**Kick-off: 1 kW AC servo motor with holding brake, encoder and leads**

Our drive brand sells online to builders of small robots and packaging machines. They need a motor that runs when it is plugged in. Most returns today are for wet motors and wrong running direction.

**Duty**
- 1 kW: 3.18 Nm at 3000 rpm, continuous in air at 40 °C. Peak 9.54 Nm, top speed 5000 rpm.
- Rotor inertia at most 1.5 kg cm², as the axes reverse often.
- With the power off, the brake holds 3.18 Nm. It opens on 24 V DC, less 10%.
- The shaft takes 390 N of belt pull 20 mm in front of the mounting face, with 100 N outward along it. Bearing life is 20,000 hours at 3000 rpm.

**It must fit**
- Flange: 80 mm square, pilot 70 h7, four 7 mm holes on a 90 mm circle, M6 screws and washers reached from behind.
- Shaft end: 19 h6, 35 mm long with 30 usable, 6 mm key, M6 centre thread.
- Our drive: 200 to 240 V three-phase, 6.3 A rated, 18.9 A for 0.3 s in 10 s. It reads a 5 V, 2500-line incremental encoder and no temperature sensor. U, V, W must turn the shaft clockwise, seen from its end.
- Plugs on a 4.2 mm pitch: power 4 ways, brake 2, encoder 12.

**Limits**
- At most 220 mm behind the mounting face, and 75 mm above the shaft's axis, leads included.
- At most 5 kg.
- Leads leave toward the flange, at least 200 mm free, and stand a 50 N tug.
- Body to IP65, with gearbox oil at the shaft. The plugs stay dry.

**Making**
20,000 a year, at a middling price. The maker builds small motors and assembles by hand. His winding machines are spindle winders only, and his largest blanking press is 63 t.

---

**What the drive's current asks of the motor**

The drive fixes the current, so 3.18 Nm at 6.3 A means 0.505 Nm/A, and 9.54 Nm at 18.9 A means the same again. The motor must stay linear to three times its rated current. Gearing is out, since the output speed is the motor's own.

The belt pull acts 20 mm ahead of the face. With bearing centres at 10 and 153 mm, the front bearing sees 390 × 173 / 143 = 472 N and the rear one 82 N.

**A thin rotor, and the length that it costs**

Inertia settles the diameter. A 32 mm core with the shaft inside it has about 0.64 kg cm² over 80 mm. The sixteen magnets add 0.52, and the shaft's ends, balance rings, inner bearing rings, wrap and brake parts 0.29, so about 1.45 in all. A 36 mm core could be a tenth shorter for the same ampere-turns, but comes to about 1.9 and misses the limit.

There are eight poles and twelve teeth. The magnets are NdFeB, 3.6 mm thick in the middle, in two rows staggered by 7.5°. That is half of the 15° cogging period, so the rows' cogging opposes.

At 5000 rpm a 10.4 g magnet pulls outward with 0.0104 × 0.018 × 524² = 51 N. Adhesive and a 0.2 mm glass-fibre wrap hold it, with only 8 MPa in the wrap. The air gap from wrap to bore is 0.5 mm. An aluminium ring at each end stands 0.2 mm proud of the wrap and guards it as the rotor enters the stator.

With 108 turns a phase and about 0.9 T in the gap, the linkage is 0.064 Wb, and 1.5 × 4 × 0.064 × 8.9 A gives 3.4 Nm. Closer estimates run to 3.7 Nm rated and 10.2 to 10.3 Nm peak. A stack of 72 mm would reach only 9.2 to 9.3 Nm at the peak, so this one has 80 mm. Torque is still the least certain point of the design.

**A stator that spindle winders can fill**

A one-piece stator with inward slots needs a needle winder, which the maker lacks. So I split it. A star of teeth, joined round the bore by bridges 0.51 mm thick in the middle, takes wound bobbins from outside, and a yoke ring closes over them. The bridges leak: at 2 T each carries 0.51 × 79 mm × 2 T = 0.08 mWb, against about 0.7 in a tooth. I accept that.

Both sheets are M400-50A electrical steel, 0.5 mm thick, because the field reaches 333 Hz at 5000 rpm. Each stack takes 158 sheets, bonded by their varnish. The star's 579 mm of cut needs 579 × 0.5 × 470 MPa = 136 kN, an easy stroke for 63 t. The 3.16 million star sheets a year take about 210 hours at 250 strokes a minute.

Each coil has 27 turns of 0.85 mm wire on a PBT bobbin, with a folded liner on each side. A ring-shaped board joins the coils, so no one routes links between them by hand. Copper loss in the hot winding is about 3 × 6.3² × 0.96 ohm = 114 W. Epoxy potting carries that heat to the housing.

**Housing and ends**

A die-cast housing would need draft over its whole length, and cores 114 mm long and 4.4 mm thick for the tie bolts. An extruded one in 6063 has parallel walls, and its four tie-bolt holes come with the profile. It is bored to 75 mm for a yoke of 75.09. At 180 °C the bore grows by about 0.28 mm, so the stator slides in. The grip fades when both are some 100 K above room temperature, and then the resin holds.

Behind the flange the corners are relieved to a 78 mm round. That leaves 6 mm to each mounting screw's axis, for an M6 washer, and 1.5 mm of wall over the stator.

The shields and encoder cover have bosses, ribs and pockets, so they are die-cast in A380 and machined at the fits. Four M4 × 130 bolts from the rear clamp the body and end 1 mm short of the mounting face.

**Bearings that allow for heat**

Aluminium outgrows the steel shaft by about 143 × 11e-6 × 60 K = 0.09 mm between the bearings, so only one may be fixed. The 6004 in front is held by a shoulder and circlip on the shaft, and by a screwed retainer in the shield. Its outer ring stands 0.2 mm proud, so the retainer bears on it. The 6002 behind slides against two wave washers, which preload it with 2 × 41 N/mm × 1.1 mm = 90 N.

Preload and outward thrust make 190 N on the front bearing, and the equivalent load is 0.56 × 472 + 1.84 × 190 = 614 N. A 6004 rated at 9.4 kN would last (9400 / 614)³ million turns, or about 19,900 hours at 3000 rpm, which is just short. So I order one rated at 9.9 kN, for (9900 / 614)³ million turns or 23,300 hours.

**Holding without power**

The brake could sit behind the rear bearing, but its dust would then share a room with the optical encoder. I put it ahead, so that the sealed bearing parts them.

Six springs of 8.1 N/mm, squeezed by 5.05 mm, give 245 N. They clamp a phenolic disc between the armature and a fixed plate. Two faces at a mean radius of 23.25 mm hold 2 × 0.4 × 245 × 0.02325 = 4.6 Nm, and 3.2 Nm if friction falls to 0.28.

The air gap is only 0.15 mm, so armature, disc, plate and spacers are ground. I estimate 360 to 410 N of pull from a hot coil at 21.6 V, against 253 N of springs with the gap closed. The armature, 4 mm thick before grinding, is the heaviest blank: 320 mm × 4 × 300 MPa = 384 kN, within the 63 t press.

**Leads that run forward**

Power and brake leads leave a moulded hood on top, side by side through glands. Keyed connectors under the hood let a lead be changed without touching the potted winding. The encoder lead has its own outlet on the rear cover and arches over the hood.

A 50 N tug must not reach the crimps, as a core torn from the power plug could bare 230 V or break the earth. So the power and brake leads each get a boot of epoxy, cast round the plug's two ears and 12 mm of roughened sheath. On the thinner brake lead that is π × 6 × 12 = 226 mm² of bond, so the tug loads it with 0.22 MPa. The maker pots his stators already, and casts the boots in silicone moulds, with a resin too thick to run into the plug's cavities. In the encoder plug's shell a ferrule holds the sheath.

Power contacts carry 9 A, against 6.3 A rms, and a 0.3 s pulse of 18.9 A warms them by about 20 K. The encoder is a bought hollow-shaft unit. Its three signal pairs carry the rotor's sector at power-up, before the brake opens.

O-rings close the shields and cover, sponge gaskets the hood and outlet. The shaft seal's lip faces outward, toward the oil.

**Order of assembly and service**

1. Wind the bobbins, load the star, add yoke and board, and solder.
2. Shrink the housing on and pot it.
3. Build the rotor, then add retainer, front bearing, circlip and front shield.
4. Guide the housed stator over the rotor in a fixture, against the magnets' pull.
5. Build rear bearing and brake into the rear shield, open the brake with 24 V, guide the shield on while turning the shaft until the disc's teeth engage, and tighten the tie bolts.
6. Fit and phase the encoder, close cover and hood, and press in the oil seal.

Leads, encoder, brake and bearings can be replaced. A burnt winding means a new housed stator.

**Check against the brief**

- **Rated torque, 3.18 Nm:** to be tested. Estimates are 3.4 to 3.7 Nm, and the temperature at 40 °C is untested too.
- **Peak torque, 9.54 Nm:** to be tested. The 80 mm stack should give 9.2 × 80 / 72 = 10.2 Nm, where 72 mm would miss by 2 to 4%. Samples must confirm it.
- **5000 rpm:** to be tested, with balance and wrap, and on a 200 V supply with cold magnets, as the 80 mm stack makes a ninth more voltage of its own than 72 mm would. By the 3.7 Nm estimate that is a peak of 250 V between lines, and up to a tenth more cold, against a supply peak of 283 V. The torque left there must be worked out before release; fewer turns would free voltage.
- **Inertia:** met, about 1.45 kg cm² against 1.5.
- **Brake:** holding is met, with 4.6 Nm against 3.18, and down to a friction of 0.28 on a new disc, and 0.29 on a worn one. Opening at 21.6 V is to be tested, above all with a worn gap.
- **Shaft load and life:** met. The belt bends the shaft's circlip groove with 32 × 390 × 24 / (π × 19³) = 14 MPa, or 56 with a notch factor of 4, where C45 stands about 200. Life is 23,300 hours by calculation, against 20,000. The 6004 must come from a maker who rates it at 9.9 kN, and may cost a little more.
- **Flange, shaft end and plugs:** met in size: 80 mm square, four 7 mm holes on 90 mm; 19 h6, 35 mm long with 30 usable, 6 mm key, M6; 4, 2 and 12 ways at 4.2 mm. The pilot is 70 mm, but its h7 isn't in the model yet and must be set.
- **Drive and direction:** to be tested on each motor before it ships. The windings and encoder are laid out for it.
- **Length:** met, 206 mm of 220.
- **Height:** met, about 66 mm of 75, over the encoder lead.
- **Mass:** met, about 4.45 kg of 5.
- **Free leads:** met, about 210 mm on the shortest, from gland to boot, against 200. All leave toward the flange.
- **50 N tug:** to be tested. Boots on the power and brake plugs and the encoder's ferrule are there to keep it off the crimps, but no lead has been pulled yet.
- **IP65:** to be tested.
- **Volume:** the tooling suits it, but the yearly hours for 240,000 stator coils and for hand assembly are still to be worked out.
- **Price:** not costed, which must be done before release.

One more weak spot: the retainer's screws clamp only 1.5 mm of steel, so they rely on a locking patch. Samples must be run hot and shaken to prove it, with threadlocker as the remedy.

Still to be done:

1. Measure samples for torque and temperature. This holds up release.
2. Pull-test all three leads at plug and gland. This holds up release too.
3. Before release, work out the torque left at 5000 rpm and the price.
4. Set the pilot's h7, work out the yearly hours, and run samples hot and shaken to prove the retainer's screws.

design.py (build123d, millimetres) builds the pieces and their assembly, and ends with product, the parts list, where each made piece names the folder of its shop programs. Its other words: bodies: what moves as one, the first standing still; joins: how the copies of a body hold; joints: a tree, each at 0 in the pose drawn; after: joints that move first; flexible: thin and springy; stops: copies that meet at the end of a range; springs: their two ends; cables: drawn only; order: each copy with the way it comes from, and how far; show: about six seconds of the product at work; stands: false if it is held, hung or bolted down; mounted: what a wall, door or bench holds; in_place: wound, tied or threaded where it sits; carries: the load of its use; yearly: how many are made in a year; spec: the ratings, loads, sizes and flows of such a product; drives: what moves each axis; tools: tool points with their payload; tolerances: datums, sizes and fits that matter, by piece. Part 1 of 3:

FILE: design.py
"""AC servo motor of shaft height 40: 1 kW, 3.18 Nm at 3000 rpm, with holding brake, encoder and three leads.

Pieces on the shaft's axis are drawn with z along it, rearwards, and y up. A name in _Z is a station behind the mounting face.
"""
from math import asin, cos, degrees, radians, sin, sqrt, tan

from build123d import *


# Frame
FRAME = 80
SIDE_R = 250  # both sides are barrelled
LOBE = 51  # width of each side between the relieved corners
CORNER_ROUND = 78  # leaves 6 round each mounting screw's axis, for an M6 head and its washer
FLANGE_T, FLANGE_CORNER = 8, 4
HOUSING_L, SHIELD_L, COVER_L = 114, 36, 48
HOUSING_Z = FLANGE_T
SHIELD_Z = HOUSING_Z + HOUSING_L
COVER_Z = SHIELD_Z + SHIELD_L
STOCK = 0.5  # left on a casting's faces for the lathe
LEAD_IN = 0.5
M3, M3_CLEAR, M4, M4_CLEAR = 3, 3.4, 4, 4.5

PILOT_D, PILOT_H, PILOT_BORE = 70, 3, 64
MOUNT_CIRCLE, MOUNT_D = 90, 7
TIE_CIRCLE, TIE_ANGLE, TIE_HOLE, TIE_L = 82.5, 58.5, 4.4, 130
HUB_D, STEP_D, POCKET_Z = 36, 49, 2
RIB_W, RIB_Z, RIB_SPREAD = 2, -2, 20
WEB_Z = 5.5

# Spigots, each with an O-ring of 1.5 cord squeezed by a fifth
SPIGOT_L, SPIGOT_PLAY = 5, 0.04
FRONT_SEAT, STATOR_SEAT, COVER_SEAT, HOUSING_BORE = 74, 75, 52, 73
CORD, GROOVE_W, GROOVE_DEPTH, GROOVE_AT = 1.5, 2, 1.2, 1.4

# Bearings and seal
FRONT_BEARING, FRONT_BEARING_Z = (20, 42, 12), 4  # 6004: bore, outside, width
REAR_BEARING, REAR_BEARING_Z = (15, 32, 9), 148.5  # 6002; it floats 0.5 behind the brake's body, which keeps it in its shield during assembly
SEAL_D, SEAL_W = 30, 5  # DIN 3760
LIP_BORE, RELIEF_D, RELIEF_DEPTH = 28, 36, 0.8
RETAINER_Z = FRONT_BEARING_Z + FRONT_BEARING[2]
BOSS_Z = RETAINER_Z - 0.2  # even the narrowest outer ring stands proud of its boss, so that the retainer clamps it
RETAINER_T, RETAINER_D, RETAINER_BORE, RETAINER_CIRCLE, BOSS_ANGLE = 1.5, 60, 36, 51, 30
CLIP_GROOVE_D, CLIP_GROOVE_W, CLIP_T = 19, 1.3, 1.2  # DIN 471
# Two nested washers of three waves, each 41 N/mm and squeezed by 1.1, preload the bearings with 90 N at 1020 MPa
WAVE_SPRINGS, WAVE_T, WAVE_H, WAVE_BORE, WAVE_D, REAR_LIP_BORE = 2, 0.35, 1.45, 26, 31.4, 25
WAVE_GAP = WAVE_H + (WAVE_SPRINGS - 1) * WAVE_T

SHAFT_D, SHAFT_OUT, SHAFT_USABLE = 19, 35, 30
KEY_W, KEY_L, KEY_DEPTH, KEY_Z = 6, 28, 3.5, -19.5
END_THREAD, END_THREAD_L, END_HOLE_L, END_CONE_D = 6, 16, 21, 9.4
# Shaft inside
COLLAR_D, CORE_SEAT, NECK_D, HUB_SEAT, TAIL_D, STUB_D = 25, 22, 21, 18, 17.5, 9
PRESS, SLIP = 0.04, 0.02
BEARING_PRESS, FRONT_K5, REAR_K5 = 0.006, (0.002, 0.011), (0.001, 0.009)  # both bearings' seats are k5, with its limits over the bore's size
FRONT_JOURNAL, REAR_JOURNAL = FRONT_BEARING[0] + BEARING_PRESS, REAR_BEARING[0] + BEARING_PRESS
CLIP_GROOVE_Z = FRONT_BEARING_Z - CLIP_GROOVE_W
STUB_Z, SHAFT_END_Z, STUB_THREAD_L, STUB_HOLE_L, STUB_CONE_D = 161, 171, 10.5, 13, 5

# Stator of 12 teeth: 3.7 Nm at 6.3 A and 10.2 Nm at 18.9 A with warm magnets
SHEET, VARNISH, STACK_L, STACK_Z = 0.5, 0.003, 80, 27
SHEETS = int(STACK_L / (SHEET + 2 * VARNISH))  # stacked to 80 +0/-0.5, so the count follows the strip's gauge; the varnish, 0.95 in all, isn't drawn
STACK_MID_Z = STACK_Z + STACK_L / 2
TEETH, STATOR_BORE, SHRINK = 12, 40.6, 0.09
TOOTH_PITCH = 360 / TEETH
TOOTH_W, SHOE_R, SHOE_W, BRIDGE_T, YOKE_R, TONGUE, TONGUE_PLAY = 6.6, 21.3, 8.4, 0.55, 33, 0.8, 0.05
# A pin in the housing clocks the stack as it slides in; warm, the resin holds the stack and carries its heat
PIN_D, PIN_L, PIN_PLAY, KEY_PIN_ANGLE, KEY_PIN_R, STACK_PLAY = 3, 6, 0.2, 75, 36, 0.4
BOBBIN_WALL, TUBE_WALL, BOBBIN_PLAY, INNER_CHEEK, OUTER_CHEEK, CHEEK_L = 0.8, 0.85, 0.15, 10.9, 16.6, 92
# A liner covers each side of a coil and laps behind both cheeks: 2.7 of creepage to the teeth, 5 to the yoke
LINER_T, LINER_L, LINER_EDGE, LINER_PLAY = 0.2, 88, 3.6, 0.05
PEG_R, PEG_W, PEG_T, PEG_L, LEDGE_T = 18.2, 1.2, 1.2, 3, 1.5
WIRE_D, TAIL_R, TAIL_PITCH, TAIL_OUT = 0.85, 29, 6, 1
BOARD_T = 1.6
LINK_BOARD_Z = STACK_MID_Z + CHEEK_L / 2
LINK_BOARD_D, LINK_BOARD_BORE, PHASE_R, PHASE_X = 73.4, 36, 34.7, (2, -2.6, -7.2)  # U, V, W
TAIL_HOLE, PHASE_HOLE, BOARD_NOTCH_X, BOARD_NOTCH_W, BOARD_NOTCH_R = 1.05, 1.3, 6.9, 5.4, 30.8
# The potting embeds end turns, board and solder joints, which are clipped to 1 high: 1.1 of resin at least lies toward any metal
POTTING_Z, POTTING_END_Z, POTTING_REAR_BORE, POTTING_NECK = 20.2, 116.7, 34, 39
PHASE_CORE, BRAKE_CORE, CORE_BEND, CHANNEL_W, CHANNEL_R = 1.8, 1.5, 5.5, 4, 31.4
CORE_ARCH = (0.4, 102, 8.8), (0.8, 106, 7)  # a phase core clears the yoke's edge: share of its way across, station, and height above its hole in the board

# Rotor of 8 poles in two staggered rows
POLES, STAGGER, CORE_D = 8, 7.5, 32
CORE_SHEET, LOCATOR_W, LOCATOR_H = 1, 1.2, 0.6
CORE_SHEETS = round(STACK_L / CORE_SHEET)
MAGNET_T, MAGNET_EDGE, MAGNET_L, WRAP_T = 3.6, 1.4, 39.8, 0.2
BALANCE_D, BALANCE_T = 40, 3  # the rings stand proud of the wrap, and guard it in the stator's bore

# Rear shield
TIE_SEAT, TIE_ROOM, SHIELD_DRAFT = 9, 8, 0.75
SHIELD_BORE, SHIELD_WALL, LOBE_CORE_DEPTH = 69, 4.5, 16
FLUTE_D, FLUTE_DEPTH = 12.6, 20  # a flute in the bore over each of the brake's holes lets a 12 mm chuck in, and leaves 1 under the O-ring

# Brake: six springs, 250 N in all, on two faces at R23.3 hold 4.6 Nm at the lining's friction of 0.4, and 3.2 Nm at 0.28
# At 21.6 V and 120 C the coil's 339 ampere-turns pull 410 N across the new gap, and open the brake up to a worn gap of 0.28
BRAKE_D, BRAKE_BORE, BRAKE_L, BRAKE_SEAT_Z, REGISTER_L, REGISTER_PLAY = 65, 19, 19.3, 148, 2.5, 0.2
BRAKE_CIRCLE, SPRING_ANGLE, SPACER_ANGLE, BRAKE_SCREW_ANGLE = 58, 15, 45, 105
COIL_BORE, COIL_D, COIL_DEPTH, LEAD_SLOT, LEAD_FLAT = 32, 50, 15.5, 3.6, 30.8
BACK_RELIEF_D, BACK_RELIEF = 22, 1  # clears the rear bearing's inner ring
COIL_SUNK, SPOOL_PLAY, SPOOL_DRAFT, COIL_COVER = 0.3, 0.1, 0.55, 0.5
GATE_SUNK = 0.5  # the bobbin's gate lies on a flat, so that its vestige stays within the rim
AIR_GAP, ARMATURE_T, DISC_T, PLATE_T, FACE_STOCK = 0.15, 3.8, 3, 2.3, 0.1  # armature, disc, plate and spacers are finished on both faces, which holds the gap to 0.03
DISC_D, LINING_BORE, DISC_RELIEF, DISC_BOSS_D, DISC_BOSS_L, DISC_DRAFT = 51, 42, 0.3, 32, 2.5, 0.6
PLATE_D, PLATE_BORE, SPACER_D, SPACER_BORE, NOTCH_W = 67, 35, 6.2, 3.2, 6.5
SPRING_D, SPRING_WIRE, SPRING_COILS, SPRING_FREE, POCKET_D, POCKET_DEPTH = 4.5, 0.8, 10, 18.2, 4.8, 13
SPLINES, SPLINE_ROOT, SPLINE_TIP, SPLINE_W, SPLINE_PLAY, BRAKE_HUB_L = 12, 23, 26.6, 3, 0.1, 9
SPLINE_LEAD, SPLINE_LEAD_L, SPLINE_LAND = 0.7, 0.8, 0.2
BRAKE_Z = BRAKE_SEAT_Z - BRAKE_L
ARMATURE_Z = BRAKE_Z - AIR_GAP - ARMATURE_T
DISC_Z = ARMATURE_Z - DISC_T
PLATE_Z = DISC_Z - PLATE_T
BRAKE_HUB_Z = ARMATURE_Z - 0.5 - BRAKE_HUB_L
SPACER_L = BRAKE_Z - DISC_Z
SPRING_L = POCKET_DEPTH + AIR_GAP

# Encoder: a sealed unit on bearings of its own, held against turning by a spring plate with slots for phasing
ENCODER_Z = COVER_Z + SPIGOT_L
ENCODER_D, ENCODER_L, ENCODER_LIFT, ENCODER_HUB_D, ENCODER_SCREW_SEAT = 35, 22, 1.5, 13, 20
FLEXURE_T, FLEXURE_BORE, FLEXURE_D, POST_CIRCLE, PHASING = 0.3, 36.4, 44.4, 42, 10
SOCKET_X, SOCKET_WALL, SOCKET_DEPTH, SIGNAL_PLUG = 11.8, 0.6, 4, (8.6, 7, 4.4)

# Encoder cover
COVER_W, COVER_CORNER, BLOCK_L = 61, 4, 22
CAP_D, CAP_L, CAP_WALL = 56, 41, 3
FINS, FIN_PITCH, FIN_T, FIN_W = 4, 6.4, 2, 58.5
COVER_SCREW_PITCH, COVER_SCREW_SEAT, COVER_SCREW_ROOM = 49, 6, 6.4
PAD_W, PAD_H = 32, 31
PAD_BORE, PAD_BORE_EDGE, GROMMET_BORE, GROMMET_FLANGE = 12, 0.25, 10, 13.6  # the hole and its grommet pass the lead's inner plug

# Hood and encoder outlet: x across, y along the motor, z up
# Steel sleeves take the screws' force and set the sponge gaskets' squeeze to a third, which loads the hood with about 100 N
GASKET_T, GASKET_SQUEEZED, GASKET_WEB = 1.5, 1, 3
SLEEVE_D, SLEEVE_BORE, SLEEVE_HOLE, SLEEVE_FLANGE_D, SLEEVE_FLANGE_T = 4, 3.2, 4.1, 6, 0.5
HOOD_W, HOOD_L, HOOD_H, HOOD_Z = 36, 51, (18, 17.8, 13.5), 90.5  # the roof arches: heights at its front, middle and rear
HOOD_WALL, HOOD_FRONT_WALL = 2, 3.5
HOOD_SCREW_PITCH, HOOD_SCREW_SEAT, HOOD_SCREW_ROOM = (27, 26), 12.5, 6.4
GLAND_H, COLLAR_L = 8.8, 2
POWER_X, POWER_CABLE, POWER_THREAD, POWER_NUT = 6.5, 7.8, (14, 1.5), 16.2
BRAKE_X, BRAKE_CABLE, SMALL_THREAD, SMALL_NUT = -9.5, 6, (10, 1), 12.5
GLAND_THREAD_L, GLAND_L = 4.5, 5.5
WIRE_SLOT, WIRE_SLOT_Z = (17, 10.5), 107.25
EARTH_X, LUG_T, LUG_ANGLE, TOOTHED_T, WASHER_T = 11.5, 0.8, 225, 0.4, 0.5
# In-line connectors under the hood as (ways, pitch, x, height above the housing)
PHASE_LINK, BRAKE_LINK = (3, 3.5, -1.5, 0), (2, 2.5, -4.5, 5)
LINK_Y, LINK_SOCKET_L, LINK_GRIP, LINK_PLUG_L, LINK_H = 86, 10, 6, 5, 5
OUTLET_W, OUTLET_L, OUTLET_H, OUTLET_Z = 16.5, 20, (15, 10.5), 185
OUTLET_FOOT, OUTLET_SCREW_PITCH, OUTLET_GLAND_H, ENCODER_CABLE = 4, 23, 10.5, 6
BARREL_L, BARREL_BORE_L, BARREL_THREAD_L = 12.5, 10.5, 7.5

# Label and plugs; the plugs have the 4.2 mm pitch of the Mini-Fit family
LABEL_L, LABEL_H, LABEL_T, LABEL_Z, LABEL_DROP = 58, 38, 0.15, 63, 2
PLUG_PITCH, PLUG_L, PLUG_RIM, PLUG_STEP = 4.2, 25, 0.6, 0.4
PLUG_BOOT_L, PLUG_BOOT_LAP, PLUG_BOOT_WALL = 16, 6, 1.2  # behind the plug, over its rear end, and round its ears
SHELL_W, SHELL_H, SHELL_L, SHELL_WALL, SHELL_GRIP = 30.4, 14, 30, 2, 8
BOOT_D, BOOT_L, GRIP_GROOVES, GRIP_PITCH = 11, 9, 4, 3.8
POWER_PLUG_AT, BRAKE_PLUG_AT, SHELL_AT = (-34, -38, -15), (-59, -51, -15), (-90.5, -74, -23)  # x, y and heading on the floor


def polar(radius, angle):
    return radius * cos(radians(angle)), radius * sin(radians(angle))


def around(circle, count, first):
    """Centres of holes spaced evenly on a circle of that diameter."""
    return [polar(circle / 2, first + 360 * k / count) for k in range(count)]


def corners(across, along):
    return [(a * across / 2, b * along / 2) for a, b in ((1, 1), (-1, 1), (-1, -1), (1, -1))]


def lean(height, draft):
    return height * tan(radians(draft))


MOUNT_HOLES = around(MOUNT_CIRCLE, 4, 45)
TIE_HOLES = around(TIE_CIRCLE, 4, TIE_ANGLE)
RETAINER_HOLES = around(RETAINER_CIRCLE, 3, BOSS_ANGLE)
POST_HOLES = around(POST_CIRCLE, 3, BOSS_ANGLE)
SPRING_HOLES = around(BRAKE_CIRCLE, 6, SPRING_ANGLE)
SPACER_HOLES = around(BRAKE_CIRCLE, 3, SPACER_ANGLE)
BRAKE_HOLES = around(BRAKE_CIRCLE, 3, BRAKE_SCREW_ANGLE)
COVER_HOLES = corners(COVER_SCREW_PITCH, COVER_SCREW_PITCH)
HOOD_HOLES = corners(*HOOD_SCREW_PITCH)
OUTLET_HOLES = [(side * OUTLET_SCREW_PITCH / 2, 0) for side in (1, -1)]
PHASE_HOLES = [(x, sqrt(PHASE_R**2 - x**2)) for x in PHASE_X]
TOOTH_ANGLES = [(k + 0.5) * TOOTH_PITCH for k in range(TEETH)]
TAIL_HOLES = [tuple(Vector(TAIL_R, side * TAIL_PITCH / 2).rotate(Axis.Z, angle))[:2] for angle in TOOTH_ANGLES for side in (-1, 1)]
M3_DEPTH, RUN_OUT = 8.2, 0.8  # of blind holes that take 6.5 mm of screw; what the tap leaves of them


# ---------------------------------------------------------------- sketches

def half_section(points, rounded=(), radius=0.8):
    """A closed outline of (radius, z) to revolve; the points in rounded get the radius."""
    with BuildSketch() as section:
        with BuildLine():
            Polyline(points, close=True)
        make_face()
        if rounded:
            fillet([v for v in section.vertices() if any((Vector(v) - Vector(p)).length < 1e-6 for p in rounded)], radius)
    return Plane.XZ * section.sketch


def side_x(y):
    """Half the frame's width at that height."""
    return FRAME / 2 - SIDE_R + sqrt(SIDE_R**2 - y**2)


def flange_outline():
    half, edge = FRAME / 2, side_x(FRAME / 2)
    with BuildSketch() as outline:
        with BuildLine():
            for s in (1, -1):
                ThreePointArc((s * edge, -s * half), (s * half, 0), (s * edge, s * half))
                Line((s * edge, s * half), (-s * edge, s * half))
        make_face()
        fillet(outline.vertices(), FLANGE_CORNER)
    return outline.sketch


def body_outline(inset=0.0):
    """The frame with its corners relieved for the mounting screws."""
    half, lobe, corner = FRAME / 2 - inset, LOBE / 2 - inset, CORNER_ROUND / 2 - inset
    root, edge = sqrt(corner**2 - lobe**2), side_x(lobe) - inset
    with BuildSketch() as outline:
        with BuildLine():
            for s in (1, -1):
                ThreePointArc((s * edge, -s * lobe), (s * half, 0), (s * edge, s * lobe))
                Polyline((lobe, s * root), (lobe, s * half), (-lobe, s * half), (-lobe, s * root))
                for t in (1, -1):
                    Line((s * edge, t * lobe), (s * root, t * lobe))
                    ThreePointArc((s * root, t * lobe), (s * corner / sqrt(2), t * corner / sqrt(2)), (s * lobe, t * root))
        make_face()
        fillet(outline.vertices(), 1.5)
    return outline.sketch


def spigot(seat, root, way):
    """Points of a spigot with its O-ring groove, from the joint face at root to its tip."""
    r, floor = (seat - SPIGOT_PLAY) / 2, seat / 2 - GROOVE_DEPTH
    steps = [(r, 0), (r, GROOVE_AT), (floor, GROOVE_AT), (floor, GROOVE_AT + GROOVE_W), (r, GROOVE_AT + GROOVE_W), (r, SPIGOT_L - LEAD_IN), (r - LEAD_IN, SPIGOT_L)]
    return [(x, root + way * z) for x, z in steps]


def spline_outline(play=0.0):
    """The brake hub's straight-sided teeth."""
    with BuildSketch() as outline:
        with PolarLocations(SPLINE_TIP / 2 - 2, SPLINES):
            RectangleRounded(4 + 2 * play, SPLINE_W + 2 * play, 0.9 + play)
        Circle(SPLINE_ROOT / 2 + play)
    return outline.sketch


def notched_ring(outside, bore, notches):
    """A brake plate with open notches at these angles on the brake's screw circle, and a flat where the coil's cores pass."""
    with BuildSketch() as outline:
        Circle(outside / 2)
        with Locations((0, LEAD_FLAT)):
            Rectangle(outside, outside, align=(Align.CENTER, Align.MIN), mode=Mode.SUBTRACT)
        for angle in notches:
            with PolarLocations(BRAKE_CIRCLE / 2 + NOTCH_W, 1, angle):
                SlotCenterToCenter(2 * NOTCH_W, NOTCH_W, mode=Mode.SUBTRACT)
        fillet([v for v in outline.vertices() if Vector(v).length > LEAD_FLAT - 0.1 and abs(v.Y) > 1e-3], 1.2)
        Circle(bore / 2, mode=Mode.SUBTRACT)
    return outline.sketch


def blind_hole(diameter, depth, core, thread=None):
    """A tapped hole from z = 0 downward, with the point of its tap drill."""
    thread = thread or depth - RUN_OUT
    return half_section([(0, 0), (diameter / 2, 0), (diameter / 2, -thread), (core / 2, -thread), (core / 2, -depth), (0, -depth - core / 2 / tan(radians(70)))])


def m3_hole():
    with BuildPart() as hole:
        revolve(blind_hole(M3, M3_DEPTH, 2.5), Axis.Z)
    return hole.part


def cone(diameter, height, draft):
    """A drafted boss or core pin from z = 0, of that diameter at its tip."""
    with BuildPart() as pin:
        Cone(diameter / 2 + lean(height, draft), diameter / 2, height, align=(Align.CENTER, Align.CENTER, Align.MIN))
    return pin.part


def ring(bore, outside, length):
    with BuildPart() as part:
        with BuildSketch():
            Circle(outside / 2)
            Circle(bore / 2, mode=Mode.SUBTRACT)
        extrude(amount=length)
    return part.part


# ---------------------------------------------------------------- frame

def front_rib():
    root = POCKET_Z + 0.5
    with BuildPart() as rib:
        with BuildSketch(Plane.YZ.offset(HUB_D / 2 - 1.5)) as section:
            with Locations((0, RIB_Z)):
                Trapezoid(RIB_W, root - RIB_Z, 95, align=(Align.CENTER, Align.MIN))
            fillet(section.vertices().group_by(Axis.Y)[0], 0.6)
        extrude(amount=(PILOT_BORE - HUB_D) / 2 + 3)
    return rib.part


def front_shield_casting():
    face, back, top = -PILOT_H - STOCK, FLANGE_T + STOCK, BOSS_Z + STOCK
    seal_floor, tip = SEAL_W - PILOT_H - STOCK, FLANGE_T + SPIGOT_L + STOCK
    hub, step, rim, seat, spigot_r = HUB_D / 2, STEP_D / 2, PILOT_BORE / 2, FRONT_BEARING[1] / 2, FRONT_SEAT / 2
    pockets = [(hub + 0.3, 0), (step - 0.2, 0), (step, POCKET_Z), (rim - 0.5, POCKET_Z), (spigot_r - 3.4, WEB_Z), (step + 0.7, WEB_Z)]
    section = [(SEAL_D / 2 - 0.3, face), (hub, face), *pockets[:4], (rim, face), (PILOT_D / 2 + 0.35, face), (PILOT_D / 2 + STOCK, -STOCK),
               (spigot_r + STOCK, -STOCK), (spigot_r + STOCK, back), (spigot_r + 0.3, tip), (spigot_r - 2.8, tip), *pockets[4:], (step, top),
               (seat - 0.2, top), (seat - 0.8, FRONT_BEARING_Z + STOCK), (LIP_BORE / 2 - 0.3, FRONT_BEARING_Z + STOCK),
               (LIP_BORE / 2 - 0.6, seal_floor), (SEAL_D / 2 - 0.7, seal_floor)]
    with BuildPart() as casting:
        extrude(Plane.XY.offset(back) * flange_outline(), amount=-FLANGE_T - 2 * STOCK, taper=1.5)
        Cylinder(PILOT_D / 2 - 1, 4 * FLANGE_T, mode=Mode.SUBTRACT)
        revolve(half_section(section, pockets), Axis.Z)
        # Three pairs of ribs in the pilot's recess
        with Locations([Rot(0, 0, BOSS_ANGLE + 120 * k + side * RIB_SPREAD) for k in range(3) for side in (1, -1)]):
            add(front_rib())
        fillet(casting.edges(Select.NEW), 0.5)
        # Ribs and the retainer's bosses behind
        with BuildSketch(Plane.XY.offset(WEB_Z - 0.5)):
            with PolarLocations((step + spigot_r - 3) / 2, 6, BOSS_ANGLE):
                Rectangle(spigot_r - step, 3)
        extrude(amount=6, taper=4)
        with Locations([(x, y, WEB_Z - 0.5) for x, y in RETAINER_HOLES]):
            add(cone(7, top - WEB_Z + 0.5, 3))
        with Locations([Location((x, y, back), (180, 0, 0)) for x, y in MOUNT_HOLES]):
            add(cone(MOUNT_D - 1.4, back + STOCK, 3), mode=Mode.SUBTRACT)
    return casting.part


# What the lathe leaves of the front shield, as (radius, z)
FRONT_PILOT = [(PILOT_D / 2 - LEAD_IN, -PILOT_H), (PILOT_D / 2, LEAD_IN - PILOT_H), (PILOT_D / 2, 0)]
SEAL_BORE = [(SEAL_D / 2 + LEAD_IN, -PILOT_H), (SEAL_D / 2, LEAD_IN - PILOT_H), (SEAL_D / 2, SEAL_W - PILOT_H), (LIP_BORE / 2, SEAL_W - PILOT_H)]
FRONT_SPIGOT = spigot(FRONT_SEAT, FLANGE_T, 1)
BEARING_BORE = [(FRONT_BEARING[1] / 2 + LEAD_IN, BOSS_Z), (FRONT_BEARING[1] / 2, BOSS_Z - LEAD_IN), (FRONT_BEARING[1] / 2, FRONT_BEARING_Z),
                (RELIEF_D / 2, FRONT_BEARING_Z), (RELIEF_D / 2, FRONT_BEARING_Z - RELIEF_DEPTH), (LIP_BORE / 2, FRONT_BEARING_Z - RELIEF_DEPTH)]
BOSS_REACH = RETAINER_D / 2 + 1


def make_front_shield():
    turned = [*SEAL_BORE[::-1], *FRONT_PILOT, (FRAME, 0), (FRAME, FLANGE_T), *FRONT_SPIGOT, (BOSS_REACH, FLANGE_T + SPIGOT_L), (BOSS_REACH, BOSS_Z), *BEARING_BORE]
    with BuildPart() as shield:
        add(front_shield_casting())
        revolve(half_section(turned), Axis.Z, mode=Mode.INTERSECT)
        with Locations(MOUNT_HOLES):
            Hole(MOUNT_D / 2)
        with Locations(TIE_HOLES):
            Hole(M4 / 2)
        with Locations([(x, y, BOSS_Z) for x, y in RETAINER_HOLES]):
            add(m3_hole(), mode=Mode.SUBTRACT)
    return shield.part


def housing_profile():
    with BuildSketch() as profile:
        add(body_outline())
        Circle(HOUSING_BORE / 2, mode=Mode.SUBTRACT)
        with Locations(TIE_HOLES):
            Circle(TIE_HOLE / 2, mode=Mode.SUBTRACT)
    return profile.sketch


# The housing's bores from the rear: the stator stops on the step between them
HOUSING_BORES = [(STATOR_SEAT / 2 + LEAD_IN, HOUSING_L), (STATOR_SEAT / 2, HOUSING_L - 1.2), (STATOR_SEAT / 2, STACK_Z - HOUSING_Z),
                 (FRONT_SEAT / 2, STACK_Z - HOUSING_Z), (FRONT_SEAT / 2, 1.2), (FRONT_SEAT / 2 + LEAD_IN, 0)]
# Tapped holes in the housing's top as (x, z): four for the hood, one for the earth lug
TOP_HOLES = [(-x, HOOD_Z - HOUSING_Z + y) for x, y in [*HOOD_HOLES, (EARTH_X, 0)]]
KEY_PIN = Location((0, 0, HOOD_Z), (0, 0, KEY_PIN_ANGLE)) * Location((KEY_PIN_R, 0, 0), (0, 90, 0))  # under the hood


def make_housing():
    top = Plane.XZ.offset(-FRAME / 2)
    with BuildPart() as housing:
        extrude(housing_profile(), amount=HOUSING_L)
        revolve(half_section([*HOUSING_BORES, (0, 0), (0, HOUSING_L)]), Axis.Z, mode=Mode.SUBTRACT)
        with BuildSketch(top):
            with Locations((0, WIRE_SLOT_Z - HOUSING_Z)):
                RectangleRounded(*WIRE_SLOT, 2.5)
            with Locations(TOP_HOLES):
                Circle(M3 / 2)
        extrude(amount=10, mode=Mode.SUBTRACT)
        with Locations(Pos(0, 0, -HOUSING_Z) * KEY_PIN):
            Hole(PIN_D / 2, 10)
    return housing.part


BRAKE_SEAT = BRAKE_SEAT_Z - SHIELD_Z
SHIELD_END = SHIELD_L + SPIGOT_L
TUBE_START, TUBE_END = BRAKE_SEAT - STOCK, SHIELD_END - 0.6
REAR_LIP = REAR_BEARING_Z + REAR_BEARING[2] + WAVE_GAP - SHIELD_Z


def lobe_cores(face, way):
    """Each lobe's other corner is cored out from both faces."""
    with BuildPart() as cores:
        with BuildSketch(Plane.XY.offset(face)):
            with PolarLocations(0, 4):
                with Locations(Location((-19.5, 35.4 + 0.3 * way), 15)):
                    SlotOverall(8, 4.4)
        extrude(amount=way * LOBE_CORE_DEPTH, taper=2.4)
    return cores.part


def rear_shield_casting():
    mouth, back, end, floor = -SPIGOT_L - STOCK, SHIELD_L + STOCK, SHIELD_END + STOCK, SHIELD_L - SHIELD_WALL
    bore, seat, spigot_r, cover_r = SHIELD_BORE / 2, REAR_BEARING[1] / 2, STATOR_SEAT / 2, COVER_SEAT / 2
    lug = BRAKE_SEAT - REGISTER_L
    roots = [(bore - 1, floor), (seat + 3.9, floor), (seat + 3.8, SHIELD_L), (cover_r - 3.6, SHIELD_L)]
    section = [(spigot_r + 0.3, mouth), (bore, mouth), *roots[:2], (seat + 3.5, TUBE_START), (seat - 0.2, TUBE_START),
               (seat - 0.8, REAR_LIP - STOCK), (REAR_LIP_BORE / 2 + 0.3, REAR_LIP - STOCK), (REAR_LIP_BORE / 2, TUBE_END), (seat + 3.4, TUBE_END),
               *roots[2:], (cover_r - 3.2, end), (cover_r + 0.3, end), (cover_r + STOCK, back), (bore + 2, back), (bore + 2, -STOCK), (spigot_r + STOCK, -STOCK)]
    tie_x, tie_y = TIE_HOLES[0]
    with BuildPart() as casting:
        loft([Pos(0, 0, -STOCK) * body_outline(), Pos(0, 0, back) * body_outline(lean(back + STOCK, SHIELD_DRAFT))], ruled=True)
        Cylinder(bore + 1, 4 * SHIELD_L, mode=Mode.SUBTRACT)
        revolve(half_section(section, roots), Axis.Z)
        # One corner of each lobe is notched for a tie bolt's head
        with BuildSketch(Plane.XY.offset(TIE_SEAT)):
            with PolarLocations(0, 4):
                with Locations((tie_x + TIE_ROOM / 2, tie_y + TIE_ROOM / 2)):
                    RectangleRounded(2 * TIE_ROOM, 2 * TIE_ROOM, TIE_ROOM / 2)
        extrude(amount=SHIELD_L, taper=-SHIELD_DRAFT, mode=Mode.SUBTRACT)
        add([lobe_cores(-STOCK, 1), lobe_cores(back, -1)], mode=Mode.SUBTRACT)
        # Three pads seat the brake, and the lugs on them centre it
        with BuildSketch(Plane.XY.offset(floor + 1)):
            with PolarLocations(BRAKE_CIRCLE / 2 + 1.5, 3, BRAKE_SCREW_ANGLE):
                RectangleRounded(11, 8, 3)
        extrude(amount=BRAKE_SEAT - STOCK - floor - 1, taper=4)
        with BuildSketch(Plane.XY.offset(BRAKE_SEAT)):
            with PolarLocations(BRAKE_D / 2 + 1.8, 3, BRAKE_SCREW_ANGLE):
                Rectangle(5, 4.6)
        extrude(amount=-REGISTER_L, taper=5)
        # Bosses for the cover's and the encoder's screws
        with Locations([Location((x, y, floor + 1), (180, 0, 0)) for x, y in COVER_HOLES]):
            add(cone(5.2, floor + 1 - lug, 3))
        with Locations([(x, y, SHIELD_L - 1) for x, y in POST_HOLES]):
            add(cone(6, end - SHIELD_L + 1, 4))
    return casting.part


# What the lathe leaves of the rear shield
REAR_SPIGOT = spigot(STATOR_SEAT, 0, -1)
COVER_SPIGOT = spigot(COVER_SEAT, SHIELD_L, 1)
REGISTER = [(BRAKE_D / 2 + LEAD_IN, BRAKE_SEAT - REGISTER_L), (BRAKE_D / 2, BRAKE_SEAT - REGISTER_L + LEAD_IN), (BRAKE_D / 2, BRAKE_SEAT)]
REAR_BORE = [(REAR_BEARING[1] / 2 + LEAD_IN, BRAKE_SEAT), (REAR_BEARING[1] / 2, BRAKE_SEAT + LEAD_IN), (REAR_BEARING[1] / 2, REAR_LIP), (REAR_LIP_BORE / 2 - LEAD_IN, REAR_LIP)]


def make_rear_shield():
    turned = [*REAR_BORE[::-1], *REGISTER[::-1], (REGISTER[0][0], -SPIGOT_L), *REAR_SPIGOT[::-1], (FRAME, 0), (FRAME, SHIELD_L), *COVER_SPIGOT, (REAR_BORE[-1][0], SHIELD_END)]
    with BuildPart() as shield:
        add(rear_shield_casting())
        revolve(half_section(turned), Axis.Z, mode=Mode.INTERSECT)
        with Locations([(x, y, TIE_SEAT) for x, y in TIE_HOLES]):
            Hole(M4_CLEAR / 2, TIE_SEAT)
        with BuildSketch(Plane.XY.offset(-SPIGOT_L)):
            with Locations(BRAKE_HOLES):
                Circle(FLUTE_D / 2)
        extrude(amount=FLUTE_DEPTH, mode=Mode.SUBTRACT)
        with Locations([Location((x, y, BRAKE_SEAT), (180, 0, 0)) for x, y in BRAKE_HOLES], [(x, y, SHIELD_L) for x, y in COVER_HOLES], [(x, y, SHIELD_END) for x, y in POST_HOLES]):
            add(m3_hole(), mode=Mode.SUBTRACT)
    return shield.part


def cover_casting():
    seat, floor = COVER_SEAT / 2, CAP_L - CAP_WALL
    cap_edge, floor_edge = (CAP_D / 2 - lean(CAP_L, 1), CAP_L), (seat - 1.4, floor)
    with BuildPart() as casting:
        with BuildSketch(Plane.XY.offset(-STOCK)):
            RectangleRounded(COVER_W, COVER_W, COVER_CORNER)
        extrude(amount=BLOCK_L + STOCK, taper=1)
        revolve(half_section([(0, 0), (CAP_D / 2, 0), cap_edge, (0, CAP_L)], [cap_edge], 2), Axis.Z)
        # The outlet's pad
        with BuildSketch(Plane.XY.offset(-STOCK)):
            with Locations((0, PAD_H - 6)):
                RectangleRounded(PAD_W + 1.5, 14.2, 1.2)
        extrude(amount=CAP_L + STOCK, taper=1)
        with BuildSketch(Plane.XY.offset(COVER_L)):
            with GridLocations(0, FIN_PITCH, 1, FINS):
                RectangleRounded(FIN_W, FIN_T, 0.6)
        extrude(amount=BLOCK_L - COVER_L, taper=-1.3)
        revolve(half_section([(0, -STOCK), (seat - 0.35, -STOCK), floor_edge, (0, floor)], [floor_edge], 2), Axis.Z, mode=Mode.SUBTRACT)
        with Locations([Location((x, y, BLOCK_L), (180, 0, 0)) for x, y in COVER_HOLES]):
            add(cone(COVER_SCREW_ROOM, BLOCK_L - COVER_SCREW_SEAT, 2.3), mode=Mode.SUBTRACT)
        with Locations([(x, y, -STOCK) for x, y in COVER_HOLES]):
            add(cone(M3_CLEAR, COVER_SCREW_SEAT + STOCK, 3), mode=Mode.SUBTRACT)
    return casting.part


COVER_BORE = [(COVER_SEAT / 2 + LEAD_IN, 0), (COVER_SEAT / 2, 1.2), (COVER_SEAT / 2, SPIGOT_L + 0.5), (COVER_SEAT / 2 - 1, SPIGOT_L + 1.5)]
OUTLET_AT = OUTLET_Z - COVER_Z
PAD_HOLE_DEPTH = 7


def make_encoder_cover():
    pad = Plane.XZ.offset(-PAD_H)
    with BuildPart() as cover:
        add(cover_casting())
        revolve(half_section([(0, -1), (FRAME, -1), (FRAME, 0), *COVER_BORE, (0, COVER_BORE[-1][1])]), Axis.Z, mode=Mode.SUBTRACT)
        split(bisect_by=pad, keep=Keep.TOP)
        with Locations(Location((0, PAD_H, OUTLET_AT), (-90, 0, 0))):
            CounterSinkHole(PAD_BORE / 2, PAD_BORE / 2 + PAD_BORE_EDGE, 10, 90)
        for x, _ in OUTLET_HOLES:
            mouth = Location((x, PAD_H, OUTLET_AT), (-90, 0, 0))
            revolve(mouth * blind_hole(M3, PAD_HOLE_DEPTH, 2.5), Axis(mouth.position, (0, 1, 0)), mode=Mode.SUBTRACT)
    return cover.part


def make_bearing_retainer():
    with BuildPart() as retainer:
        with BuildSketch():
            Circle(RETAINER_D / 2)
            Circle(RETAINER_BORE / 2, mode=Mode.SUBTRACT)
            with Locations(RETAINER_HOLES):
                Circle(M3_CLEAR / 2, mode=Mode.SUBTRACT)
        extrude(amount=RETAINER_T)
    return retainer.part


# ---------------------------------------------------------------- cable entries

HOOD_GLANDS = [(POWER_X, POWER_THREAD, POWER_NUT + 1), (BRAKE_X, SMALL_THREAD, SMALL_NUT + 0.5)]
HOOD_FACE = -HOOD_L / 2 - COLLAR_L
OUTLET_FACE = -OUTLET_L / 2 - COLLAR_L


def gland_boss(x, height, face, outside, length=COLLAR_L + 1):
    with BuildPart() as boss:
        with Locations(Location((x, face + length, height), (90, 0, 0))):
            add(cone(outside, length, 1))
    return boss.part


def gland_core(x, height, face, thread, length=COLLAR_L + 5):
    """The cored hole for a gland, just under its tap drill."""
    with BuildPart() as core:
        with Locations(Location((x, face, height), (-90, 0, 0))):
            add(cone(thread[0] - thread[1] - 0.25, length, 0.6))
    return core.part


POCKET_REACH = 8
HOOD_POCKETS = corners(HOOD_SCREW_PITCH[0] + POCKET_REACH, HOOD_SCREW_PITCH[1])


def under_roof(drop=0.0):
    """All that lies under the hood's arched roof."""
    arch = [(k * HOOD_L / 2, height - drop) for k, height in zip((-1, 0, 1), HOOD_H)]
    with BuildPart() as room:
        with BuildSketch(Plane.YZ):
            with BuildLine():
                ThreePointArc(*arch)
                Polyline(arch[-1], (HOOD_L, 0), (-HOOD_L, 0), arch[0])
            make_face()
        extrude(amount=HOOD_W, both=True)
    return room.part


def hood_room():
    with BuildPart() as room:
        with BuildSketch():
            with Locations((0, (HOOD_FRONT_WALL - HOOD_WALL) / 2)):
                RectangleRounded(HOOD_W - 2 * HOOD_WALL, HOOD_L - HOOD_WALL - HOOD_FRONT_WALL, 1)
            with Locations(HOOD_POCKETS):
                SlotCenterToCenter(POCKET_REACH, HOOD_SCREW_ROOM + 3, mode=Mode.SUBTRACT)
        extrude(amount=HOOD_H[0], taper=1)
        add(under_roof(HOOD_WALL), mode=Mode.INTERSECT)
    return room.part


def hood_moulding():
    with BuildPart() as hood:
        with BuildSketch():
            RectangleRounded(HOOD_W, HOOD_L, 2)
        extrude(amount=HOOD_H[0] + 1, taper=1.5)
        add(under_roof(), mode=Mode.INTERSECT)
        fillet(hood.faces().sort_by(Axis.Z)[-1].edges(), 1.2)
        add(hood_room(), mode=Mode.SUBTRACT)
        # Screw pockets, open to the sides
        with BuildSketch(Plane.XY.offset(HOOD_SCREW_SEAT)):
            with Locations(HOOD_POCKETS):
                SlotCenterToCenter(POCKET_REACH, HOOD_SCREW_ROOM)
        extrude(amount=HOOD_H[0], taper=-2, mode=Mode.SUBTRACT)
        with Locations(HOOD_HOLES):
            add(cone(SLEEVE_HOLE, HOOD_SCREW_SEAT, 0.6), mode=Mode.SUBTRACT)
        for x, thread, outside in HOOD_GLANDS:
            add(gland_boss(x, GLAND_H, HOOD_FACE, outside))
            add(gland_core(x, GLAND_H, HOOD_FACE, thread), mode=Mode.SUBTRACT)
    return hood.part


def gland_tap_depth(pitch):
    return COLLAR_L + HOOD_FRONT_WALL + 2.2 * pitch


def make_hood():
    with BuildPart() as hood:
        add(hood_moulding())
        for x, (size, pitch), _ in HOOD_GLANDS:
            with Locations(Location((x, HOOD_FACE, GLAND_H), (90, 0, 0))):
                Hole(size / 2, gland_tap_depth(pitch))
    return hood.part


OUTLET_ROOF = Plane((0, 0, sum(OUTLET_H) / 2), x_dir=(1, 0, 0), z_dir=(0, OUTLET_H[0] - OUTLET_H[1], OUTLET_L))


def outlet_room():
    with BuildPart() as room:
        with BuildSketch():
            with Locations((0, 0.3)):
                RectangleRounded(OUTLET_W - 2 * HOOD_WALL, OUTLET_L - 2 * GASKET_WEB + 0.6, 1.5)
        extrude(amount=OUTLET_H[0], taper=1)
        split(bisect_by=OUTLET_ROOF.offset(-HOOD_WALL), keep=Keep.BOTTOM)
    return room.part


def outlet_moulding():
    with BuildPart() as outlet:
        with BuildSketch():
            RectangleRounded(OUTLET_W, OUTLET_L - 0.4, 2.5)
        extrude(amount=OUTLET_H[0] + 1, taper=1.5)
        split(bisect_by=OUTLET_ROOF, keep=Keep.BOTTOM)
        fillet(outlet.faces().sort_by(Axis.Z)[-1].edges(), 1)
        with BuildSketch():
            RectangleRounded(PAD_W, OUTLET_L, 4)
        extrude(amount=OUTLET_FOOT, taper=1.5)
        add(gland_boss(0, OUTLET_GLAND_H, OUTLET_FACE, SMALL_NUT + 0.5, BARREL_L))
        add(outlet_room(), mode=Mode.SUBTRACT)
        add(gland_core(0, OUTLET_GLAND_H, OUTLET_FACE, SMALL_THREAD, BARREL_BORE_L), mode=Mode.SUBTRACT)
        with Locations(OUTLET_HOLES):
            add(cone(SLEEVE_HOLE, OUTLET_FOOT, 1), mode=Mode.SUBTRACT)
    return outlet.part


def make_encoder_outlet():
    with BuildPart() as outlet:
        add(outlet_moulding())
        with BuildSketch(Plane.XZ.offset(-OUTLET_FACE)):
            with Locations((0, OUTLET_GLAND_H)):
                Circle(SMALL_THREAD[0] / 2)
        extrude(amount=-BARREL_THREAD_L, mode=Mode.SUBTRACT)
    return outlet.part


def make_hood_gasket():
    clear = SLEEVE_D + 2 * GASKET_WEB
    with BuildPart() as gasket:
        with BuildSketch() as outline:
            RectangleRounded(HOOD_W, HOOD_L, 2)
            Rectangle(HOOD_SCREW_PITCH[0] - clear, HOOD_L - 2 * GASKET_WEB, mode=Mode.SUBTRACT)
            Rectangle(HOOD_W - 2 * GASKET_WEB, HOOD_SCREW_PITCH[1] - clear, mode=Mode.SUBTRACT)
            fillet(outline.face().inner_wires()[0].vertices(), 1.5)
            with Locations(HOOD_HOLES):
                Circle(SLEEVE_D / 2, mode=Mode.SUBTRACT)
        extrude(amount=GASKET_T)
    return gasket.part


def make_outlet_gasket():
    with BuildPart() as gasket:
        with BuildSketch():
            RectangleRounded(PAD_W, OUTLET_L, 4)
            RectangleRounded(GROMMET_FLANGE + 0.4, OUTLET_L - 2 * GASKET_WEB, 1.5, mode=Mode.SUBTRACT)
            with Locations(OUTLET_HOLES):
                Circle(SLEEVE_D / 2, mode=Mode.SUBTRACT)
        extrude(amount=GASKET_T)
    return gasket.part


def plug_size(columns, rows):
    return columns * PLUG_PITCH + 2 * PLUG_RIM, rows * PLUG_PITCH + 2 * PLUG_RIM


def make_backshell():
    """Along x, from the cable's boot at x < 0 to the plug's mouth."""
    wide, high = plug_size(6, 2)
    with BuildPart() as shell:
        with BuildSketch():
            with Locations((SHELL_L / 2, 0)):
                RectangleRounded(SHELL_L, SHELL_W, 1.5)
        extrude(amount=SHELL_H / 2, taper=1, both=True)
        fillet(shell.edges().group_by(Axis.Z)[-1] + shell.edges().group_by(Axis.Z)[0], 0.8)
        # Grip grooves and a sunk field on both faces
        for side in (1, -1):
            with BuildSketch(Plane.XY.offset(side * SHELL_H / 2)):
                with Locations([(3.4 + k * GRIP_PITCH, 0) for k in range(GRIP_GROOVES)]):
                    SlotOverall(SHELL_W - 5, 1.8, rotation=90)
                with Locations((SHELL_L - 7.5, 0)):
                    RectangleRounded(9, SHELL_W - 6, 1)
            extrude(amount=-side * 0.6, mode=Mode.SUBTRACT)
        # The boot, with three grooves that let it bend
        along, root = Rot(0, -90, 0), BOOT_D / 2 - 1.2
        revolve(along * half_section([(0, -1), (BOOT_D / 2, -1), (BOOT_D / 2 - 0.7, BOOT_L - 0.3), (ENCODER_CABLE / 2 + 0.6, BOOT_L), (0, BOOT_L)]), Axis.X)
        for z in (2, 4.5, 7):
            revolve(along * half_section([(root, z - 0.4), (root + 2, z - 0.8), (root + 2, z + 0.8), (root, z + 0.4)]), Axis.X, mode=Mode.SUBTRACT)
        # The plug's seat, the room for the cores and the cable's bore
        with BuildSketch(Plane.YZ.offset(SHELL_L - SHELL_GRIP)):
            Rectangle(wide + 0.1, high + 0.1)
        extrude(amount=SHELL_GRIP, taper=-0.5, mode=Mode.SUBTRACT)
        with BuildSketch(Plane.YZ.offset(SHELL_L - SHELL_GRIP)):
            RectangleRounded(wide - 1, high - 0.6, 1)
        extrude(amount=SHELL_GRIP + SHELL_WALL - SHELL_L, taper=0.75, mode=Mode.SUBTRACT)
        with Locations(Location((SHELL_WALL, 0, 0), (0, -90, 0))):
            add(cone(ENCODER_CABLE, BOOT_L + SHELL_WALL, 0.6), mode=Mode.SUBTRACT)
    return shell.part


# ---------------------------------------------------------------- stator

def make_star_lamination():
    """All teeth, joined by thin bridges round the bore."""
    tip, bridge = YOKE_R + TONGUE, sqrt((STATOR_BORE / 2 + BRIDGE_T) ** 2 - (SHOE_W / 2) ** 2)
    flank = [(bridge, SHOE_W / 2), (SHOE_R, SHOE_W / 2), (SHOE_R, TOOTH_W / 2), (tip, TOOTH_W / 2)]
    tooth = [(x, -y) for x, y in flank] + flank[::-1]
    with BuildPart() as star:
        with BuildSketch():
            Polygon([Vector(p).rotate(Axis.Z, k * TOOTH_PITCH) for k in range(TEETH) for p in tooth], align=None)
            Circle(STATOR_BORE / 2, mode=Mode.SUBTRACT)
        extrude(amount=SHEET)
    return star.part


def make_yoke_lamination():
    with BuildPart() as yoke:
        with BuildSketch():
            Circle((STATOR_SEAT + SHRINK) / 2)
            RegularPolygon(YOKE_R, TEETH, major_radius=False, rotation=TOOTH_PITCH / 2, mode=Mode.SUBTRACT)
            with PolarLocations(YOKE_R, TEETH):
                Rectangle(2 * TONGUE + TONGUE_PLAY, TOOTH_W + 2 * TONGUE_PLAY, mode=Mode.SUBTRACT)
            with PolarLocations(KEY_PIN_R - PIN_PLAY, 1, KEY_PIN_ANGLE - TOOTH_PITCH / 2):
                Rectangle(PIN_L, PIN_D + PIN_PLAY, align=(Align.MIN, Align.CENTER), mode=Mode.SUBTRACT)
        extrude(amount=SHEET)
    return yoke.part


BOBBIN_X = SHOE_R + LINER_PLAY + LINER_T, YOKE_R - LINER_PLAY - LINER_T
BOBBIN_TUBE = TOOTH_W + 2 * (BOBBIN_PLAY + TUBE_WALL), STACK_L + 2 * (STACK_PLAY + TUBE_WALL)


def peg_section():
    """A ledge on each bobbin carries the connection board, and its peg locates the board before the tails reach it."""
    inner, seat, peg = BOBBIN_X[0], CHEEK_L / 2, PEG_R + PEG_T
    return half_section([(inner, seat - LEDGE_T), (inner, seat), (peg, seat), (peg, seat + PEG_L - LEAD_IN), (peg - LEAD_IN, seat + PEG_L), (PEG_R, seat + PEG_L), (PEG_R, seat - LEDGE_T)])


def make_bobbin():
    """Drawn on the tooth that points along x."""
    inner, outer = BOBBIN_X
    with BuildPart() as bobbin:
        with BuildSketch(Plane.YZ.offset(inner)):
            RectangleRounded(*BOBBIN_TUBE, 1)
        extrude(amount=outer - inner)
        for face, way, wide in ((inner, 1, INNER_CHEEK), (outer, -1, OUTER_CHEEK)):
            # A cheek is thickest at the mould's parting
            root = face + way * (BOBBIN_WALL + lean(wide / 2, 1))
            with BuildPart() as cheek:
                with BuildSketch():
                    Polygon((face, -wide / 2), (face + way * BOBBIN_WALL, -wide / 2), (root, 0), (face + way * BOBBIN_WALL, wide / 2), (face, wide / 2), align=None)
                extrude(amount=CHEEK_L / 2, both=True)
                with BuildSketch(Plane.YZ.offset(face)):
                    RectangleRounded(wide, CHEEK_L, wide / 2 - 2.5)
                extrude(amount=2, both=True, mode=Mode.INTERSECT)
        extrude(peg_section(), amount=PEG_W / 2, both=True)
        with BuildSketch(Plane.YZ.offset(outer)):
            Rectangle(TOOTH_W + 2 * BOBBIN_PLAY, STACK_L + 2 * STACK_PLAY)
        extrude(amount=inner - outer, taper=0.25, mode=Mode.SUBTRACT)
    return bobbin.part


def slot_side(x, depth):
    """How far from the tooth's middle a line lies that runs at that depth beside the slot's middle."""
    return x * tan(radians(TOOTH_PITCH / 2)) - depth / cos(radians(TOOTH_PITCH / 2))

def make_coil():
    """27 turns in layers of 10, 9, 6 and 2, with both tails; drawn as their envelope"""
    wide, long = BOBBIN_TUBE
    inner, outer = BOBBIN_X[0] + 0.9, BOBBIN_X[1] - 0.95
    with BuildPart() as coil:
        for x, side in ((inner, INNER_CHEEK / 2), *((x, slot_side(x, LINER_T + LINER_PLAY)) for x in (inner + 0.5, outer))):
            build = side - wide / 2
            with BuildSketch(Plane.YZ.offset(x)):
                RectangleRounded(wide + 2 * build, long + 2 * build, 1 + build)
        loft(ruled=True)
        with BuildSketch(Plane.YZ.offset(inner)):
            RectangleRounded(wide, long, 1)
        extrude(amount=outer - inner, mode=Mode.SUBTRACT)
        with BuildSketch(Plane.XY.offset(long / 2 + 1)):
            with Locations([(TAIL_R, side * TAIL_PITCH / 2) for side in (1, -1)]):
                Circle(WIRE_D / 2)
        extrude(amount=(CHEEK_L - long) / 2 - 1 + BOARD_T + TAIL_OUT)
    return coil.part


def liner_line(depth):
    """The liner's section at that depth under its outside, from the edge at the tooth's shoe to the edge at the yoke."""
    inner, outer = BOBBIN_X[0] - LINER_T + depth, BOBBIN_X[1] + LINER_T - depth
    return [(inner, LINER_EDGE), (inner, slot_side(inner, depth)), (outer, slot_side(outer, depth)), (outer, LINER_EDGE)]


def make_slot_liner():
    """Drawn on the tooth that points along x. Two lie back to back in each slot, and so part the phases too."""
    with BuildPart() as liner:
        with BuildSketch():
            with BuildLine():
                FilletPolyline(liner_line(0), radius=2 * LINER_T)
                FilletPolyline(liner_line(LINER_T), radius=LINER_T)
                for end in (0, -1):
                    Line(liner_line(0)[end], liner_line(LINER_T)[end])
            make_face()
        extrude(amount=LINER_L / 2, both=True)
    return liner.part


def board_outline():
    """With a notch for the brake's cores."""
    with BuildSketch() as outline:
        Circle(LINK_BOARD_D / 2)
        Circle(LINK_BOARD_BORE / 2, mode=Mode.SUBTRACT)
        with Locations((BOARD_NOTCH_X, BOARD_NOTCH_R + 5)):
            RectangleRounded(BOARD_NOTCH_W, 10, 1, mode=Mode.SUBTRACT)
    return outline.sketch


def make_connection_board():
    with BuildPart() as board:
        with BuildSketch():
            add(board_outline())
            with PolarLocations(PEG_R, TEETH, TOOTH_ANGLES[0]):
                RectangleRounded(2 * PEG_T + 0.4, PEG_W + 0.2, 0.5, mode=Mode.SUBTRACT)
            with Locations(TAIL_HOLES):
                Circle(TAIL_HOLE / 2, mode=Mode.SUBTRACT)
            with Locations(PHASE_HOLES):
                Circle(PHASE_HOLE / 2, mode=Mode.SUBTRACT)
        extrude(amount=BOARD_T)
    return board.part


def make_potting():
    """Cast in the housing round a mandrel. Its skin round both ends and its runs behind the bridges are drawn, not the resin between the coils"""
    bore, stack_end, shoulder = STATOR_BORE / 2, STACK_Z + SHEETS * SHEET, LINK_BOARD_Z - LEDGE_T - 0.6
    front = [(bore + 0.7, POTTING_Z), (FRONT_SEAT / 2, POTTING_Z), (FRONT_SEAT / 2, STACK_Z), (bore, STACK_Z), (bore, POTTING_Z + 2.5)]
    rear = [(bore, stack_end), (STATOR_SEAT / 2, stack_end), (STATOR_SEAT / 2, POTTING_END_Z), (POTTING_REAR_BORE / 2, POTTING_END_Z), (POTTING_REAR_BORE / 2, shoulder), (bore, shoulder)]
    slot_end = WIRE_SLOT_Z + WIRE_SLOT[1] / 2
    with BuildPart() as potting:
        for section in (front, rear):
            revolve(half_section(section), Axis.Z)
        with BuildSketch(Plane.XY.offset(STACK_Z)):
            with PolarLocations(SHOE_R, TEETH):
                Rectangle(0.9, 2.2)
        extrude(amount=stack_end - STACK_Z)
        # A neck rises into the housing's slot, and keys the stator there
        with BuildSketch(Plane.XZ.offset(-POTTING_NECK)):
            with Locations((0, (stack_end + slot_end) / 2)):
                RectangleRounded(WIRE_SLOT[0], slot_end - stack_end, 2.5)
        extrude(amount=3)
        # The rooms of coils, pegs, tails and board
        with BuildSketch(Plane.XY.offset(STACK_MID_Z)):
            RegularPolygon(YOKE_R - LINER_PLAY, TEETH, major_radius=False)
            RegularPolygon(SHOE_R + LINER_PLAY, TEETH, major_radius=False, mode=Mode.SUBTRACT)
        extrude(amount=CHEEK_L / 2, both=True, mode=Mode.SUBTRACT)
        for angle in TOOTH_ANGLES:
            extrude(Location((0, 0, STACK_MID_Z), (0, 0, angle)) * peg_section(), amount=PEG_W / 2, both=True, mode=Mode.SUBTRACT)
        with BuildSketch(Plane.XY.offset(LINK_BOARD_Z)):
            with Locations(TAIL_HOLES):
                Rectangle(TAIL_HOLE, TAIL_HOLE)
        extrude(amount=BOARD_T + TAIL_OUT, mode=Mode.SUBTRACT)
        extrude(Pos(0, 0, LINK_BOARD_Z) * board_outline(), amount=BOARD_T, mode=Mode.SUBTRACT)
        # The phases' cores are cast in; a cored channel passes the brake's
        for x, y in PHASE_HOLES:
            revolve(Pos(x, y, LINK_BOARD_Z) * Face(Wire.make_circle(PHASE_CORE / 2)), Axis((x, y + CORE_BEND, LINK_BOARD_Z), (1, 0, 0)), 90, mode=Mode.SUBTRACT)
        channel = [(CHANNEL_R, POTTING_END_Z), (CHANNEL_R, LINK_BOARD_Z + 0.4), (YOKE_R, LINK_BOARD_Z + 0.4), (YOKE_R, stack_end + 0.6), (FRAME, stack_end + 0.6), (FRAME, POTTING_END_Z)]
        with BuildSketch(Plane.YZ.offset(BOARD_NOTCH_X)):
            Polygon(channel, align=None)
        extrude(amount=CHANNEL_W / 2, both=True, mode=Mode.SUBTRACT)
    return potting.part


# ---------------------------------------------------------------- rotor

CORE_Z = STACK_Z - BALANCE_T
CORE_END_Z = STACK_Z + STACK_L + BALANCE_T
# The shaft's outline from the output end to the collar, and from the encoder's end to the collar
SHAFT_FRONT = [(SHAFT_D / 2 - LEAD_IN, -SHAFT_OUT), (SHAFT_D / 2, LEAD_IN - SHAFT_OUT), (SHAFT_D / 2, SHAFT_USABLE - SHAFT_OUT),
               (FRONT_BEARING[0] / 2, SHAFT_USABLE - SHAFT_OUT + 1.2), (FRONT_BEARING[0] / 2, CLIP_GROOVE_Z),
               (FRONT_JOURNAL / 2, FRONT_BEARING_Z), (FRONT_JOURNAL / 2, RETAINER_Z), (COLLAR_D / 2, RETAINER_Z)]
SHAFT_REAR = [(STUB_D / 2 - LEAD_IN, SHAFT_END_Z), ((STUB_D - SLIP) / 2, SHAFT_END_Z - LEAD_IN), ((STUB_D - SLIP) / 2, STUB_Z),
              (REAR_BEARING[0] / 2 - LEAD_IN, STUB_Z), (REAR_JOURNAL / 2, STUB_Z - LEAD_IN), (REAR_JOURNAL / 2, REAR_BEARING_Z),
              (TAIL_D / 2, REAR_BEARING_Z), (TAIL_D / 2, ARMATURE_Z + 1), ((HUB_SEAT + PRESS) / 2, ARMATURE_Z), ((HUB_SEAT + PRESS) / 2, BRAKE_HUB_Z),
              (NECK_D / 2, BRAKE_HUB_Z), (NECK_D / 2, CORE_END_Z + 2), ((CORE_SEAT + PRESS) / 2, CORE_END_Z + 0.5), ((CORE_SEAT + PRESS) / 2, CORE_Z), (COLLAR_D / 2, CORE_Z)]


def make_shaft():
    output_end, encoder_end = Location((0, 0, -SHAFT_OUT), (180, 0, 0)), Location((0, 0, SHAFT_END_Z))
    with BuildPart() as shaft:
        revolve(half_section([(0, -SHAFT_OUT), *SHAFT_FRONT, *SHAFT_REAR[::-1], (0, SHAFT_END_Z)]), Axis.Z)
        with Locations((0, 0, CLIP_GROOVE_Z)):
            add(ring(CLIP_GROOVE_D, COLLAR_D, CLIP_GROOVE_W), mode=Mode.SUBTRACT)
        with BuildSketch(Plane.XZ.offset(-SHAFT_D / 2)):
            with Locations((0, KEY_Z)):
                SlotOverall(KEY_L, KEY_W, rotation=90)
        extrude(amount=KEY_DEPTH, mode=Mode.SUBTRACT)
        revolve(output_end * blind_hole(END_THREAD, END_HOLE_L, 5, END_THREAD_L), Axis.Z, mode=Mode.SUBTRACT)
        revolve(encoder_end * blind_hole(M4, STUB_HOLE_L, 3.3, STUB_THREAD_L), Axis.Z, mode=Mode.SUBTRACT)
        for end, mouth in ((output_end, END_CONE_D), (encoder_end, STUB_CONE_D)):
            revolve(end * half_section([(0, 0), (mouth / 2, 0), (0, -mouth / 2 / tan(radians(30)))]), Axis.Z, mode=Mode.SUBTRACT)
    return shaft.part


def make_rotor_lamination():
    with BuildPart() as lamination:
        with BuildSketch():
            Circle(CORE_D / 2)
            with PolarLocations(CORE_D / 2, POLES, 180 / POLES):
                Rectangle(2 * LOCATOR_H, LOCATOR_W)
            Circle(CORE_SEAT / 2, mode=Mode.SUBTRACT)
        extrude(amount=CORE_SHEET)
    return lamination.part


def make_balance_ring():
    return ring(CORE_SEAT, BALANCE_D, BALANCE_T)
